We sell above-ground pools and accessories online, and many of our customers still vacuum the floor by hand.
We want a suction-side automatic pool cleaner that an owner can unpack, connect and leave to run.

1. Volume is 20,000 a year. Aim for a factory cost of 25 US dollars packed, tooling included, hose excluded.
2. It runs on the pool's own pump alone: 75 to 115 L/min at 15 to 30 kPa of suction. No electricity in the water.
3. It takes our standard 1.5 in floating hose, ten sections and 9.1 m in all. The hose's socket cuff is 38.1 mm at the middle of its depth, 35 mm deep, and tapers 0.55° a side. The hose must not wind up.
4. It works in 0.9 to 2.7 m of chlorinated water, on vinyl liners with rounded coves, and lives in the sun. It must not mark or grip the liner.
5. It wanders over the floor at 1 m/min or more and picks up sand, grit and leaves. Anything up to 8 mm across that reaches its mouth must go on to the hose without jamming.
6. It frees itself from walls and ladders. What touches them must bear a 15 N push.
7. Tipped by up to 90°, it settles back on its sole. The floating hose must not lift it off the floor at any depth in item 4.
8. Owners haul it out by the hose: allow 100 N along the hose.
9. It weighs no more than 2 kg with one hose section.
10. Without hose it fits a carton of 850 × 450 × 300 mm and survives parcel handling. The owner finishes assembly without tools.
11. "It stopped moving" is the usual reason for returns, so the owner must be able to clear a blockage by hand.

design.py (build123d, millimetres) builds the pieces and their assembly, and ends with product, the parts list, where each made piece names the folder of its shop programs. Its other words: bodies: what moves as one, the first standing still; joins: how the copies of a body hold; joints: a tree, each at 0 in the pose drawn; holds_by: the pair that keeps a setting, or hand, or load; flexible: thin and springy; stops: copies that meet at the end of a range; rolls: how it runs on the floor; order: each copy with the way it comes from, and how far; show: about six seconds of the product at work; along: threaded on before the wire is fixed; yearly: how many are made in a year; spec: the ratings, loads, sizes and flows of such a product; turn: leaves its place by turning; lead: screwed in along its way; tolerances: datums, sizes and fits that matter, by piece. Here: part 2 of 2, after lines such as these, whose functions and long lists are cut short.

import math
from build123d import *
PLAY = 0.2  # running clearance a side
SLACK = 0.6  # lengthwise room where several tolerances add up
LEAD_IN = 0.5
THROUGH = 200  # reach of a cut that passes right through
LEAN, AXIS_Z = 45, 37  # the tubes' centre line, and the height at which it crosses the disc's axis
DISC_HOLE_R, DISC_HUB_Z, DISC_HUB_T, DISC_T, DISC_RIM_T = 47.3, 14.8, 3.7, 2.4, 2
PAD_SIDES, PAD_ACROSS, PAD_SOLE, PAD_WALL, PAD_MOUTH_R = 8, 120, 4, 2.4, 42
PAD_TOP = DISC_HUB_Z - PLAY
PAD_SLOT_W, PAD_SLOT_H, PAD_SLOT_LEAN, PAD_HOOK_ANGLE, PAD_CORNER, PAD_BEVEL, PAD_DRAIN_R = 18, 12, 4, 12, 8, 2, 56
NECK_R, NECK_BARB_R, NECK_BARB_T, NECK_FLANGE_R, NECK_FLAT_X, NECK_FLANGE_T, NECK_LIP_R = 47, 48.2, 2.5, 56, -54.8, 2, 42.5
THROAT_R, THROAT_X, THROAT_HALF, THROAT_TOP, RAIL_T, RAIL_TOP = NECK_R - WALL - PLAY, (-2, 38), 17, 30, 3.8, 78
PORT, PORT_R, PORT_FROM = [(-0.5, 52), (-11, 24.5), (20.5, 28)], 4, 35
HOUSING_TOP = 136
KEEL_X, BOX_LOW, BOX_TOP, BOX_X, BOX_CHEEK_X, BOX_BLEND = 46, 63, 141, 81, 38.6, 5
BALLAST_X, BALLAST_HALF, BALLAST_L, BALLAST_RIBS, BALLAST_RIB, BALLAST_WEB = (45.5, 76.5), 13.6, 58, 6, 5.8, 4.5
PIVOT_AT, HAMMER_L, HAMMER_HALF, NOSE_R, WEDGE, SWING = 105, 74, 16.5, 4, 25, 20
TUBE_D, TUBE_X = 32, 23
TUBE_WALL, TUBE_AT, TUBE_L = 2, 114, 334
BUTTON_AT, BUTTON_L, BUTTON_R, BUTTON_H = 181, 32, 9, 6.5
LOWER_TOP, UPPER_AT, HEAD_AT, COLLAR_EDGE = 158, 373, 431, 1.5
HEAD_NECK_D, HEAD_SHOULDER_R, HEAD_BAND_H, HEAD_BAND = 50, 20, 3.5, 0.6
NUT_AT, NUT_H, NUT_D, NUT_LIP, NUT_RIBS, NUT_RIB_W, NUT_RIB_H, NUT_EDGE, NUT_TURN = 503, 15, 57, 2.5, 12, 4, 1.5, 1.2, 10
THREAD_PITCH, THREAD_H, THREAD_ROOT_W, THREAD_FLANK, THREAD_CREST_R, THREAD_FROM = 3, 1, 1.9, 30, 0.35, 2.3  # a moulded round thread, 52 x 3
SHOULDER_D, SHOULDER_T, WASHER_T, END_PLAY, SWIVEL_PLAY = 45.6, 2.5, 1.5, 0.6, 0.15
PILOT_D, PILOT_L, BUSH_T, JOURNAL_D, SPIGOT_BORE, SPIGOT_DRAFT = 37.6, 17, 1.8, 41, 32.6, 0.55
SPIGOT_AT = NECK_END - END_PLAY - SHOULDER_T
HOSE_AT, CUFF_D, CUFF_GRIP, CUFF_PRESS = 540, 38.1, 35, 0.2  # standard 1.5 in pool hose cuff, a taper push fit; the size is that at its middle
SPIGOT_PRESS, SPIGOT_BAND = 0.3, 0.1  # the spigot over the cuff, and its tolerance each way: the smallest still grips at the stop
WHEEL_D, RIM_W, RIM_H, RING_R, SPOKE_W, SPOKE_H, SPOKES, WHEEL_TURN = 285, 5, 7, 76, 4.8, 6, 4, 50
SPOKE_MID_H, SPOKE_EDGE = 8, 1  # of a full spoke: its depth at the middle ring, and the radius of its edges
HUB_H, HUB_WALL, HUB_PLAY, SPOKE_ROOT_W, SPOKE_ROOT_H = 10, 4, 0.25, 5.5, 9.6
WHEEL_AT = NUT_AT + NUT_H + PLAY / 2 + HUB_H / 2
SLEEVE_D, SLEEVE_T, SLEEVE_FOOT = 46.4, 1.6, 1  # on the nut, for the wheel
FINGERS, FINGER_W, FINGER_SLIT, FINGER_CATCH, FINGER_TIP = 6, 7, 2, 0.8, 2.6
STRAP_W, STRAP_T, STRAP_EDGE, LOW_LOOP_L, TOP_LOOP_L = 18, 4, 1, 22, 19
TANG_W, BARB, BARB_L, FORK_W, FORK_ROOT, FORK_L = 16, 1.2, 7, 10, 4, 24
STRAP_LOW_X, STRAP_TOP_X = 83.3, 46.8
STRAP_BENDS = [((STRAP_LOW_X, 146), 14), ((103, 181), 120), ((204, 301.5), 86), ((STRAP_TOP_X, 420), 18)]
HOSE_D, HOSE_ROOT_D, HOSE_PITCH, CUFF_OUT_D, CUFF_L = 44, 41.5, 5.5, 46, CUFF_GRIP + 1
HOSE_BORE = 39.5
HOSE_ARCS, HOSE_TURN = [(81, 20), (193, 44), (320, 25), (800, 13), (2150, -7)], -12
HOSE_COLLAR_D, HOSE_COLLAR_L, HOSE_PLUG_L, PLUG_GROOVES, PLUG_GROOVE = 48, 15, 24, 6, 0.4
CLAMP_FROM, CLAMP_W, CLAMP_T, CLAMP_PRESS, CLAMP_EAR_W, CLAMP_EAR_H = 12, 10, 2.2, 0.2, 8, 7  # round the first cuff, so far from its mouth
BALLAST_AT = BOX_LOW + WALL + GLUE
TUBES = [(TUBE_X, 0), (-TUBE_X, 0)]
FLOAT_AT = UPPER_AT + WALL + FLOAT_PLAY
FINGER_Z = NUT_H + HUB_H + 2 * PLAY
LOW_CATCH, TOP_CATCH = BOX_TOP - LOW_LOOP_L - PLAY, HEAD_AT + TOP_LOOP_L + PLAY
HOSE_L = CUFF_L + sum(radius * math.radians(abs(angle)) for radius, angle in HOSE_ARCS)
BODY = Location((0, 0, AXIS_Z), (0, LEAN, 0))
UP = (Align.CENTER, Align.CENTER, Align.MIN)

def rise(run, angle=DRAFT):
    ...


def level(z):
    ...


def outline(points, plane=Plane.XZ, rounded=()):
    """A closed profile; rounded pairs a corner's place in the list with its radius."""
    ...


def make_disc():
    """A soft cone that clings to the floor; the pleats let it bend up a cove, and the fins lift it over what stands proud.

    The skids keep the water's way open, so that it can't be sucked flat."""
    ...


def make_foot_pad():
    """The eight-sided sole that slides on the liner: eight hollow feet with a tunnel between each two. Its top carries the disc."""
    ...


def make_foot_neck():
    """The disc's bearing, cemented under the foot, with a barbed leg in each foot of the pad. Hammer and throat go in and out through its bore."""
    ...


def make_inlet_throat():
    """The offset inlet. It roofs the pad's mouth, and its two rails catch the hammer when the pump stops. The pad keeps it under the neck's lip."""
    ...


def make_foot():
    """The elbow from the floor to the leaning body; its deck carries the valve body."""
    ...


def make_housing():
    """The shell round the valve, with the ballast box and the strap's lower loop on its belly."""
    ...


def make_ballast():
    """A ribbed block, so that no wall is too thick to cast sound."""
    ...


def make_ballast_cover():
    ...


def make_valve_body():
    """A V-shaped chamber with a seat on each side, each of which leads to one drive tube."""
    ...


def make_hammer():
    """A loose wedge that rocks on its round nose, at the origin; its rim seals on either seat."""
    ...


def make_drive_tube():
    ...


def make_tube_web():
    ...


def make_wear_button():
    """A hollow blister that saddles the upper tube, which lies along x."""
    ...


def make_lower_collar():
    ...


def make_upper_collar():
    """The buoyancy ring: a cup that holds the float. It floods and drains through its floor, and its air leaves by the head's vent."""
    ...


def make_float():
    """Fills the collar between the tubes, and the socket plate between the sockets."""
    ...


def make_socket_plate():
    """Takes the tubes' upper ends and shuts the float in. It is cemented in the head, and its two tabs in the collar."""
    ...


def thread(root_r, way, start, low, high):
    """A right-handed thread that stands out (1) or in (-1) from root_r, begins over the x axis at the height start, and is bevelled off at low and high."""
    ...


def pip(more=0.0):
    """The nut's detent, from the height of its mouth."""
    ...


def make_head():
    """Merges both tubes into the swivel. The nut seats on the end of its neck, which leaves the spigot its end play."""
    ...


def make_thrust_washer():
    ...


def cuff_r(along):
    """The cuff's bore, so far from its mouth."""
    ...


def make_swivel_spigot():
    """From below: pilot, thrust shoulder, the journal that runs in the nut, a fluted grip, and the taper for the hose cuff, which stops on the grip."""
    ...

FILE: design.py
def make_nut():
    """The union nut. Its lip is the spigot's upper bearing; the wheel runs on its sleeve, under six snap fingers, and so doesn't load the swivel."""
    r, bore, hole, lip = NUT_D / 2, HEAD_NECK_D / 2 + THREAD_H + SWIVEL_PLAY, JOURNAL_D / 2 + SWIVEL_PLAY, NUT_H - NUT_LIP
    sleeve, foot, top = SLEEVE_D / 2, NUT_H + SLEEVE_FOOT, FINGER_Z + FINGER_TIP
    inside, barb, lean = sleeve - SLEEVE_T, sleeve + HUB_PLAY + FINGER_CATCH, rise(top - foot)
    # Drawn tight: the thread's upper flank bears on the head's
    root = bore + rise(lip - THREAD_FROM, 1)
    start = THREAD_PITCH * NUT_TURN / 360 - THREAD_ROOT_W + rise(root - HEAD_NECK_D / 2, THREAD_FLANK) - 0.02
    with BuildPart() as grip:
        for z, less in ((0, 0), (NUT_H - 1.5, 0.8)):
            with BuildSketch(level(z)):
                with Locations((r, 0)):
                    RectangleRounded(2 * NUT_RIB_H - less, NUT_RIB_W - less, NUT_EDGE - 0.2)
        loft(ruled=True)
    with BuildPart() as catch:
        revolve(outline([(sleeve - 0.5, FINGER_Z), (barb, FINGER_Z), (barb, FINGER_Z + 0.5), (sleeve - LEAD_IN, top), (sleeve - 1, top)]), Axis.Z)
        Box(THROUGH, FINGER_W + 1, THROUGH, align=(Align.MIN, Align.CENTER, Align.MIN), mode=Mode.INTERSECT)
    with BuildPart() as slits:
        near, far = FINGER_W / 2, FINGER_W / 2 + FINGER_SLIT
        extrude(outline([(near, foot), (far, foot), (far + lean, top), (near - lean, top)], Plane.YZ.offset(inside - 2)), 2 * SLEEVE_T + 2, dir=(1, 0, 0))
        mirror(about=Plane.XZ)
    with BuildPart() as part:
        revolve(outline([(root + LEAD_IN, 0), (r, 0), (r - rise(NUT_H, 1), NUT_H - 0.1), (sleeve, NUT_H), (sleeve, top - 1), (sleeve - LEAD_IN, top), (inside + lean, top),
                         (inside, foot), (hole - 0.04, foot), (hole, lip + 0.3), (hole + 0.3, lip), (bore, lip), (bore + rise(lip - LEAD_IN, 1), LEAD_IN)],
                        rounded=[(2, NUT_EDGE)]), Axis.Z)
        with PolarLocations(0, NUT_RIBS):
            add(grip.part)
            add(pip(PLAY / 2), mode=Mode.SUBTRACT)
        with PolarLocations(0, FINGERS):
            add(catch.part)
            add(slits.part, mode=Mode.SUBTRACT)
        add(thread(root, -1, start, THREAD_FROM, lip), clean=False)
    return part.part


def bar_section(plane, at, width, height, edge=None):
    """A rounded bar that leans in from the wheel's middle plane."""
    lean, w, h = rise(height / 2, 4), width / 2, height / 2
    corners = [(at + w, 0), (at + w - lean, h), (at - w + lean, h), (at - w, 0), (at - w + lean, -h), (at + w - lean, -h)]
    return outline(corners, plane, rounded=[(k, edge or 0.35 * width) for k in (1, 2, 4, 5)])


def make_deflector_wheel():
    """Alike on both sides, so that it goes on either way up. The hub's flat ends carry a push on the rim."""
    rim_r, bore = WHEEL_D / 2 - RIM_W / 2, SLEEVE_D / 2 + HUB_PLAY
    # The full spokes grow toward the hub, as their bending moment does
    with BuildPart() as spoke:
        rows = [(bore + HUB_WALL / 2, SPOKE_ROOT_W, SPOKE_ROOT_H), (RING_R, SPOKE_W, SPOKE_MID_H), (rim_r, SPOKE_W, SPOKE_H)]
        loft([bar_section(Plane.YZ.offset(r), 0, w, h, SPOKE_EDGE) for r, w, h in rows], ruled=True)
    with BuildPart() as half_spoke:
        extrude(bar_section(Plane.YZ.offset(RING_R), 0, SPOKE_W, SPOKE_H), rim_r - RING_R, dir=(1, 0, 0))
    with BuildPart() as part:
        h = HUB_H / 2
        revolve(outline([(bore, 0), (bore + 0.05, h), (bore + HUB_WALL - 0.3, h), (bore + HUB_WALL, 0), (bore + HUB_WALL - 0.3, -h), (bore + 0.05, -h)]), Axis.Z)
        revolve(bar_section(Plane.XZ, rim_r, RIM_W, RIM_H), Axis.Z)
        revolve(bar_section(Plane.XZ, RING_R, SPOKE_W, SPOKE_H + 0.5), Axis.Z)
        with PolarLocations(0, SPOKES):
            add(spoke.part)
        with PolarLocations(0, SPOKES, start_angle=180 / SPOKES):
            add(half_spoke.part)
    return part.part


def strap_line(past=0.0):
    with BuildLine(Plane.XZ) as line:
        FilletPolyline((STRAP_LOW_X, LOW_CATCH - BARB_L - past), *(at for at, _ in STRAP_BENDS), (STRAP_TOP_X, TOP_CATCH + BARB_L + past),
                       radius=[radius for _, radius in STRAP_BENDS])
    return line.wire()


def make_bumper_strap():
    with BuildPart() as part:
        with BuildSketch(level(LOW_CATCH - BARB_L)):
            with Locations((STRAP_LOW_X, 0)):
                RectangleRounded(STRAP_T, STRAP_W, STRAP_EDGE)
        sweep(path=strap_line())
        # Each end is a forked tang with two barbs behind a shoulder
        for x, shoulder, catch, way in ((STRAP_LOW_X, BOX_TOP, LOW_CATCH, -1), (STRAP_TOP_X, HEAD_AT, TOP_CATCH, 1)):
            plane, tip = Plane.YZ.offset(x), catch + way * BARB_L
            for side in (1, -1):
                edge = [(TANG_W / 2, shoulder), (TANG_W / 2, catch), (TANG_W / 2 + BARB, catch), (TANG_W / 2 + BARB, catch + way),
                        (TANG_W / 2 - 1, tip), (STRAP_W, tip), (STRAP_W, shoulder)]
                extrude(outline([(side * y, z) for y, z in edge], plane), STRAP_T, both=True, mode=Mode.SUBTRACT)
            root = tip - way * FORK_L
            fork = [(-FORK_W / 2, tip), (-FORK_ROOT / 2, root), (FORK_ROOT / 2, root), (FORK_W / 2, tip)]
            extrude(outline(fork, plane, rounded=[(k, FORK_ROOT / 2 - 0.2) for k in (1, 2)]), STRAP_T, both=True, mode=Mode.SUBTRACT)
    return part.part


def hose_plane(along):
    """Square to the hose, so far from the mouth of its first cuff."""
    place, left = Pos(0, 0, min(along, CUFF_L)), max(along - CUFF_L, 0)
    for radius, angle in HOSE_ARCS:
        run = min(left, radius * math.radians(abs(angle)))
        centre = math.copysign(radius, angle)
        place, left = place * Pos(centre, 0, 0) * Rot(0, math.degrees(run / centre), 0) * Pos(-centre, 0, 0), left - run
    return Plane(place * Pos(0, 0, left))


def hose_ring(along, d):
    return Wire.make_circle(d / 2, hose_plane(along))


def make_hose():
    """A bought section: socket cuff, corrugations, collar and the plug for the next section."""
    ribs, collar = round((HOSE_L - CUFF_L) / HOSE_PITCH), HOSE_L + HOSE_COLLAR_L
    pitch, end = (HOSE_L - CUFF_L) / ribs, collar + HOSE_PLUG_L
    mouth, tip = [(0, 2 * cuff_r(0)), (0, CUFF_OUT_D - 1)], [(end, 2 * cuff_r(HOSE_PLUG_L) + CUFF_PRESS), (end, CUFF_D - 5)]
    cuff = [mouth[1], (CUFF_L - 1, CUFF_OUT_D), (CUFF_L, HOSE_ROOT_D)]
    steps = [(k + t) * HOSE_PLUG_L / (PLUG_GROOVES + 1) for k in range(1, PLUG_GROOVES + 1) for t in (-0.2, 0, 0.2)]
    grooves = [(collar + along, 2 * cuff_r(along) + CUFF_PRESS - 2 * PLUG_GROOVE * (k % 3 == 1)) for k, along in enumerate(steps)]
    plug = [(HOSE_L, HOSE_ROOT_D), (HOSE_L + 1.5, HOSE_COLLAR_D), (collar - 1, HOSE_COLLAR_D), (collar, 2 * cuff_r(0) + CUFF_PRESS), *grooves, tip[0]]
    bore = [mouth[0], (CUFF_L, 2 * cuff_r(CUFF_L)), *((CUFF_L + k * pitch, HOSE_BORE) for k in range(1, ribs, 3)),
            (HOSE_L, HOSE_BORE), (collar - 2, CUFF_D - 4.5), tip[1]]
    skins = [Shell.make_loft([hose_ring(*ring) for ring in rings], ruled=True) for rings in (cuff, plug, bore)]
    skins += [Shell.make_loft([hose_ring(CUFF_L + (k + t) * pitch, d) for t, d in ((0, HOSE_ROOT_D), (0.5, HOSE_D), (1, HOSE_ROOT_D))]) for k in range(ribs)]
    ends = [Face(hose_ring(*outer), [hose_ring(*inner)]) for outer, inner in (mouth[::-1], tip)]
    with BuildPart() as part:
        add(Solid(Shell([*ends, *(face for skin in skins for face in skin.faces())])), clean=False)
    return part.part


def make_hose_clamp():
    """A bought ratchet clamp, drawn shut on the cuff; finger and thumb squeeze its two ears together."""
    low, high = ((CUFF_OUT_D - 1 + along / (CUFF_L - 1) - CLAMP_PRESS) / 2 for along in (CLAMP_FROM, CLAMP_FROM + CLAMP_W))
    r, w, h = high + CLAMP_T, CLAMP_EAR_W, CLAMP_EAR_H
    with BuildPart() as part:
        Cylinder(r, CLAMP_W, align=UP)
        extrude(outline([(high, -w), (r + h, -w), (r + h, 3 - w), (r + h / 2, 4 - w), (r + h / 2, w - 4), (r + h, w - 3), (r + h, w), (high, w)], Plane.XY),
                CLAMP_W, dir=(0, 0, 1))
        Cone(low, high, CLAMP_W, align=UP, mode=Mode.SUBTRACT)
    return part.part


def station(z, x=0.0):
    return BODY * Pos(x, 0, z)


if __name__ == "__main__":
    tube = make_drive_tube()
    assembly = Compound(children=[
        Location((0, 0, 0)) * make_foot(),  # Foot-1
        Location((0, 0, 0)) * make_foot_neck(),  # Foot neck-1
        Location((0, 0, 0)) * make_inlet_throat(),  # Inlet throat-1
        Location((0, 0, 0)) * make_foot_pad(),  # Foot pad-1
        Location((0, 0, 0)) * make_disc(),  # Disc-1
        station(PIVOT_AT) * Rot(0, -SWING / 2, 0) * make_hammer(),  # Hammer-1
        station(0) * make_valve_body(),  # Valve body-1
        station(0) * make_housing(),  # Housing-1
        station(BALLAST_AT + BALLAST_L / 2, sum(BALLAST_X) / 2) * make_ballast(),  # Ballast-1
        station(BOX_TOP) * make_ballast_cover(),  # Ballast cover-1
        station(HOUSING_TOP) * make_lower_collar(),  # Lower collar-1
        *[station(TUBE_AT, x) * tube for x, _ in TUBES],  # Drive tube
        station(LOWER_TOP + SLACK) * make_tube_web(),  # Tube web-1
        station(BUTTON_AT, -TUBE_X) * Rot(0, -90, 0) * make_wear_button(),  # Wear button-1
        station(UPPER_AT) * make_upper_collar(),  # Upper collar-1
        station(FLOAT_AT) * make_float(),  # Float-1
        station(HEAD_AT) * make_socket_plate(),  # Socket plate-1
        station(HEAD_AT) * make_head(),  # Head-1
        station(0) * make_bumper_strap(),  # Bumper strap-1
        station(SPIGOT_AT - WASHER_T) * make_thrust_washer(),  # Thrust washer-1
        station(SPIGOT_AT) * make_swivel_spigot(),  # Swivel spigot-1
        station(NUT_AT) * Rot(0, 0, NUT_TURN) * make_nut(),  # Nut-1
        station(WHEEL_AT) * Rot(0, 0, WHEEL_TURN) * make_deflector_wheel(),  # Deflector wheel-1
        station(HOSE_AT) * Rot(0, 0, HOSE_TURN) * make_hose(),  # Hose-1
        station(HOSE_AT + CLAMP_FROM) * make_hose_clamp(),  # Hose clamp-1
    ])


def made(name, material, finish, **more):
    return {name: {"folder": name.lower().replace(" ", "_"), "material": material, "finish": finish, **more}}


def point(z, x=0.0):
    return list(station(z, x).position)


def put(name, travel, way=None):
    return {"put": [name], "from": way or ALONG, "travel": travel}


WHITE, RED, BLUE = "#eeebe6 plastic", "#d8141f plastic", "#1668b8 plastic"
ALONG = [math.cos(math.radians(LEAN)), 0, math.sin(math.radians(LEAN))]
HOSE_MOUTH = list((station(HOSE_AT) * Rot(0, 0, HOSE_TURN) * hose_plane(HOSE_L + HOSE_COLLAR_L + HOSE_PLUG_L - 5).location).position)
PORT_X, PORT_Z = (sum(values) / len(PORT) for values in zip(*PORT))
# Place and clear bore of a tunnel of the pad, the throat and the port: what enters a tunnel passes the valve
WAYS_IN = [([PAD_ACROSS / 2 - PAD_BEVEL, 0, PAD_SLOT_H / 2], PAD_SLOT_H - 1), ([sum(THROAT_X) / 2, 0, PAD_TOP], 15), ([PORT_X, -NECK_R, PORT_Z], 10)]
BEATS, JOLT = 72, 3  # six cycles a second at 3 mm a beat are 2.2 m a minute
BACK, BELOW = [-ALONG[2], 0, ALONG[0]], [0, 0, -1]

product = {
    "name": "Patriot Vac suction pool cleaner",
    "yearly": 20000,
    "pieces": {
        **made("Foot", "ASA", WHITE),
        **made("Foot neck", "ASA", "black plastic"),
        **made("Inlet throat", "ASA", "black plastic"),
        **made("Foot pad", "TPU", BLUE),  # pad, disc and hammer are a polyether grade, which bears pool water
        **made("Disc", "TPU", BLUE),  # 85 Shore A
        **made("Hammer", "TPU", "dark grey plastic"),
        **made("Valve body", "ASA", WHITE),
        **made("Housing", "ASA", WHITE),
        **made("Ballast", "zinc", "dark grey paint"),
        **made("Ballast cover", "ASA", WHITE),
        **made("Lower collar", "ASA", RED),
        **made("Drive tube", "ASA", "#e8e8e8 plastic"),  # the mouldings' resin: one cement fuses both, and it weighs next to nothing in water
        **made("Tube web", "ASA", "#e8e8e8 plastic"),
        **made("Wear button", "ASA", "#e8e8e8 plastic"),
        **made("Upper collar", "ASA", RED),
        **made("Float", "foam", "white plastic"),  # closed-cell polypropylene beads, steam moulded
        **made("Socket plate", "ASA", WHITE),
        **made("Head", "ASA", WHITE),
        **made("Bumper strap", "HDPE", BLUE),  # strap and wheel are a grade stabilised against sunlight
        **made("Thrust washer", "acetal (POM)", "white plastic"),
        **made("Swivel spigot", "ASA", WHITE),
        **made("Nut", "acetal (POM)", WHITE),  # the bearing of spigot and wheel, in a grade stabilised against sunlight
        **made("Deflector wheel", "HDPE", WHITE),
        "Hose": {"bought": "pool cleaner hose section 38 mm, corrugated EVA, with cuffs", "material": "LDPE", "finish": "#e6e6e2 plastic", "grams": 200, "flexible": True},
        # A grade stabilised against sunlight
        "Hose clamp": {"bought": "plastic ratchet hose clamp for a 45 mm cuff, closed and released by hand", "material": "acetal (POM)", "finish": "black plastic", "grams": 6},
    },
    "bodies": {
        "body": ["Foot-1"],
        "disc": ["Disc-1"],
        "hammer": ["Hammer-1"],
        "swivel": ["Swivel spigot-1", "Hose-1", "Hose clamp-1"],
        "wheel": ["Deflector wheel-1"],
    },
    # Between the rigid mouldings and the tubes, glue is solvent cement for ABS
    "joins": [
        ["Foot neck-1", "Foot-1", "glue"],
        ["Foot pad-1", "Foot neck-1", "snap"],
        ["Valve body-1", "Foot-1", "glue"],
        ["Housing-1", "Foot-1", "glue"],
        ["Ballast-1", "Housing-1", "glue"],  # bedded in polyurethane sealant, so that the beat can't shake it
        ["Ballast cover-1", "Housing-1", "glue"],
        ["Lower collar-1", "Housing-1", "glue"],
        *([f"Drive tube-{k}", other, "glue"] for k in (1, 2) for other in ("Valve body-1", "Lower collar-1", "Tube web-1", "Socket plate-1")),
        ["Wear button-1", "Drive tube-2", "glue"],
        ["Upper collar-1", "Socket plate-1", "glue"],
        ["Head-1", "Socket plate-1", "glue"],
        ["Nut-1", "Head-1", "snap"],  # the moulded thread carries it, and the pips click in as it seats; it comes off by hand
        ["Bumper strap-1", "Housing-1", "snap"],
        ["Bumper strap-1", "Head-1", "snap"],
        ["Hose-1", "Swivel spigot-1", "press"],
        ["Hose clamp-1", "Hose-1", "press"],  # keeps the cuff on the spigot when the cleaner is hauled out
        ["Deflector wheel-1", "Nut-1", "snap"],
    ],
    # No motor, cable or board: the only supply is the pump's suction, 75 to 115 L/min at 15 to 30 kPa, and the pump's switch is the stop
    "joints": [
        {"name": "disc", "type": "hinge", "on": "body", "moves": "disc", "at": [0, 0, DISC_HUB_Z + DISC_HUB_T / 2], "axis": [0, 0, 1]},
        # The hammer has no pin: its nose rocks loose in a notch, and the water throws it from seat to seat
        {"name": "hammer", "type": "hinge", "on": "body", "moves": "hammer", "at": point(PIVOT_AT), "axis": [0, 1, 0], "range": [0, SWING], "holds_by": "load"},
        # The swivel holds no setting: it turns with the hose, which floats and doesn't swing as one piece
        {"name": "swivel", "type": "hinge", "on": "body", "moves": "swivel", "at": point(SPIGOT_AT), "axis": ALONG, "holds_by": "load"},
        {"name": "wheel", "type": "hinge", "on": "body", "moves": "wheel", "at": point(WHEEL_AT), "axis": ALONG},
    ],
    "stops": [{"joint": "hammer", "at": at, "between": ["Hammer-1", "Valve body-1"]} for at in (0, SWING)],
    "rolls": {"along": [1, 0, 0], "wheels": []},  # it doesn't roll: each beat jolts it along on its pad, on a random path
    "order": [
        {"put": ["Foot-1"]},
        put("Foot neck-1", 20, BELOW),
        put("Valve body-1", 100),
        put("Housing-1", 130),
        put("Ballast-1", 90),
        put("Ballast cover-1", 30),
        put("Lower collar-1", 20),
        put("Drive tube-1", 60),
        put("Drive tube-2", 60),
        put("Tube web-1", 290),
        put("Wear button-1", 20, BACK),
        put("Upper collar-1", 90),
        put("Float-1", 90),
        put("Socket plate-1", 30),
        put("Bumper strap-1", 40),  # the owner bends it into both loops at the pool, lower end first
        put("Head-1", 40),
        put("Thrust washer-1", 15),
        put("Swivel spigot-1", 30),
        {"put": ["Nut-1"], "path": [[4 * THREAD_PITCH * v for v in ALONG], [70 * v for v in ALONG]], "lead": THREAD_PITCH, "at": point(NUT_AT)},
        # Hammer, throat, disc and pad go in last from below, and come out again by hand
        {"put": ["Hammer-1"], "turn": {"at": point(PIVOT_AT), "axis": [0, 1, 0], "angle": SWING / 2}, "path": [[-65 * v for v in ALONG], [0, 0, -80]]},
        put("Inlet throat-1", 80, BELOW),
        put("Disc-1", 30, BELOW),
        put("Foot pad-1", 20, BELOW),
        put("Deflector wheel-1", 65),
        put("Hose clamp-1", 30),  # it rides open on the hose's cuff, and is squeezed shut once the hose is on
        put("Hose-1", 50),
    ],
    "show": [{"move": {"hammer": SWING * (k % 2), "roll": JOLT * k, "disc": k, "wheel": 5 * k, "swivel": round(45 * math.sin(2 * math.pi * k / BEATS))},
              "seconds": 6 / BEATS} for k in range(1, BEATS + 1)],
    "tolerances": {"Swivel spigot": {"features": [{"at": [(CUFF_D + SPIGOT_PRESS) / 2, 0, HOSE_AT - SPIGOT_AT + CUFF_GRIP / 2], "size": [-SPIGOT_BAND, SPIGOT_BAND]}]}},
    "spec": {
        "grams": 1700,
        # Seven tenths of the water sweep the floor; the port lets in the rest, so that the disc doesn't stick fast. The 0.3 bar is suction
        "flows": [{"of": "water", "bar": 0.3, "in": way_in, "out": HOSE_MOUTH, "open": {"hammer": at}, "bore": bore} for at in (0, SWING) for way_in, bore in WAYS_IN],
        "loads": [
            {"on": "Swivel spigot-1", "newtons": 100, "way": ALONG},  # hauled out of the pool by its hose
            {"on": "Bumper strap-1", "newtons": 15, "way": BACK},  # three times the thrust against a wall
            {"on": "Deflector wheel-1", "newtons": 15, "way": [-1, 0, 0], "at": point(WHEEL_AT, WHEEL_D / 2 - RIM_W / 2)},
            {"in": "Valve body-1", "bar": 1},  # the surge when a tube is shut
        ],
    },
}
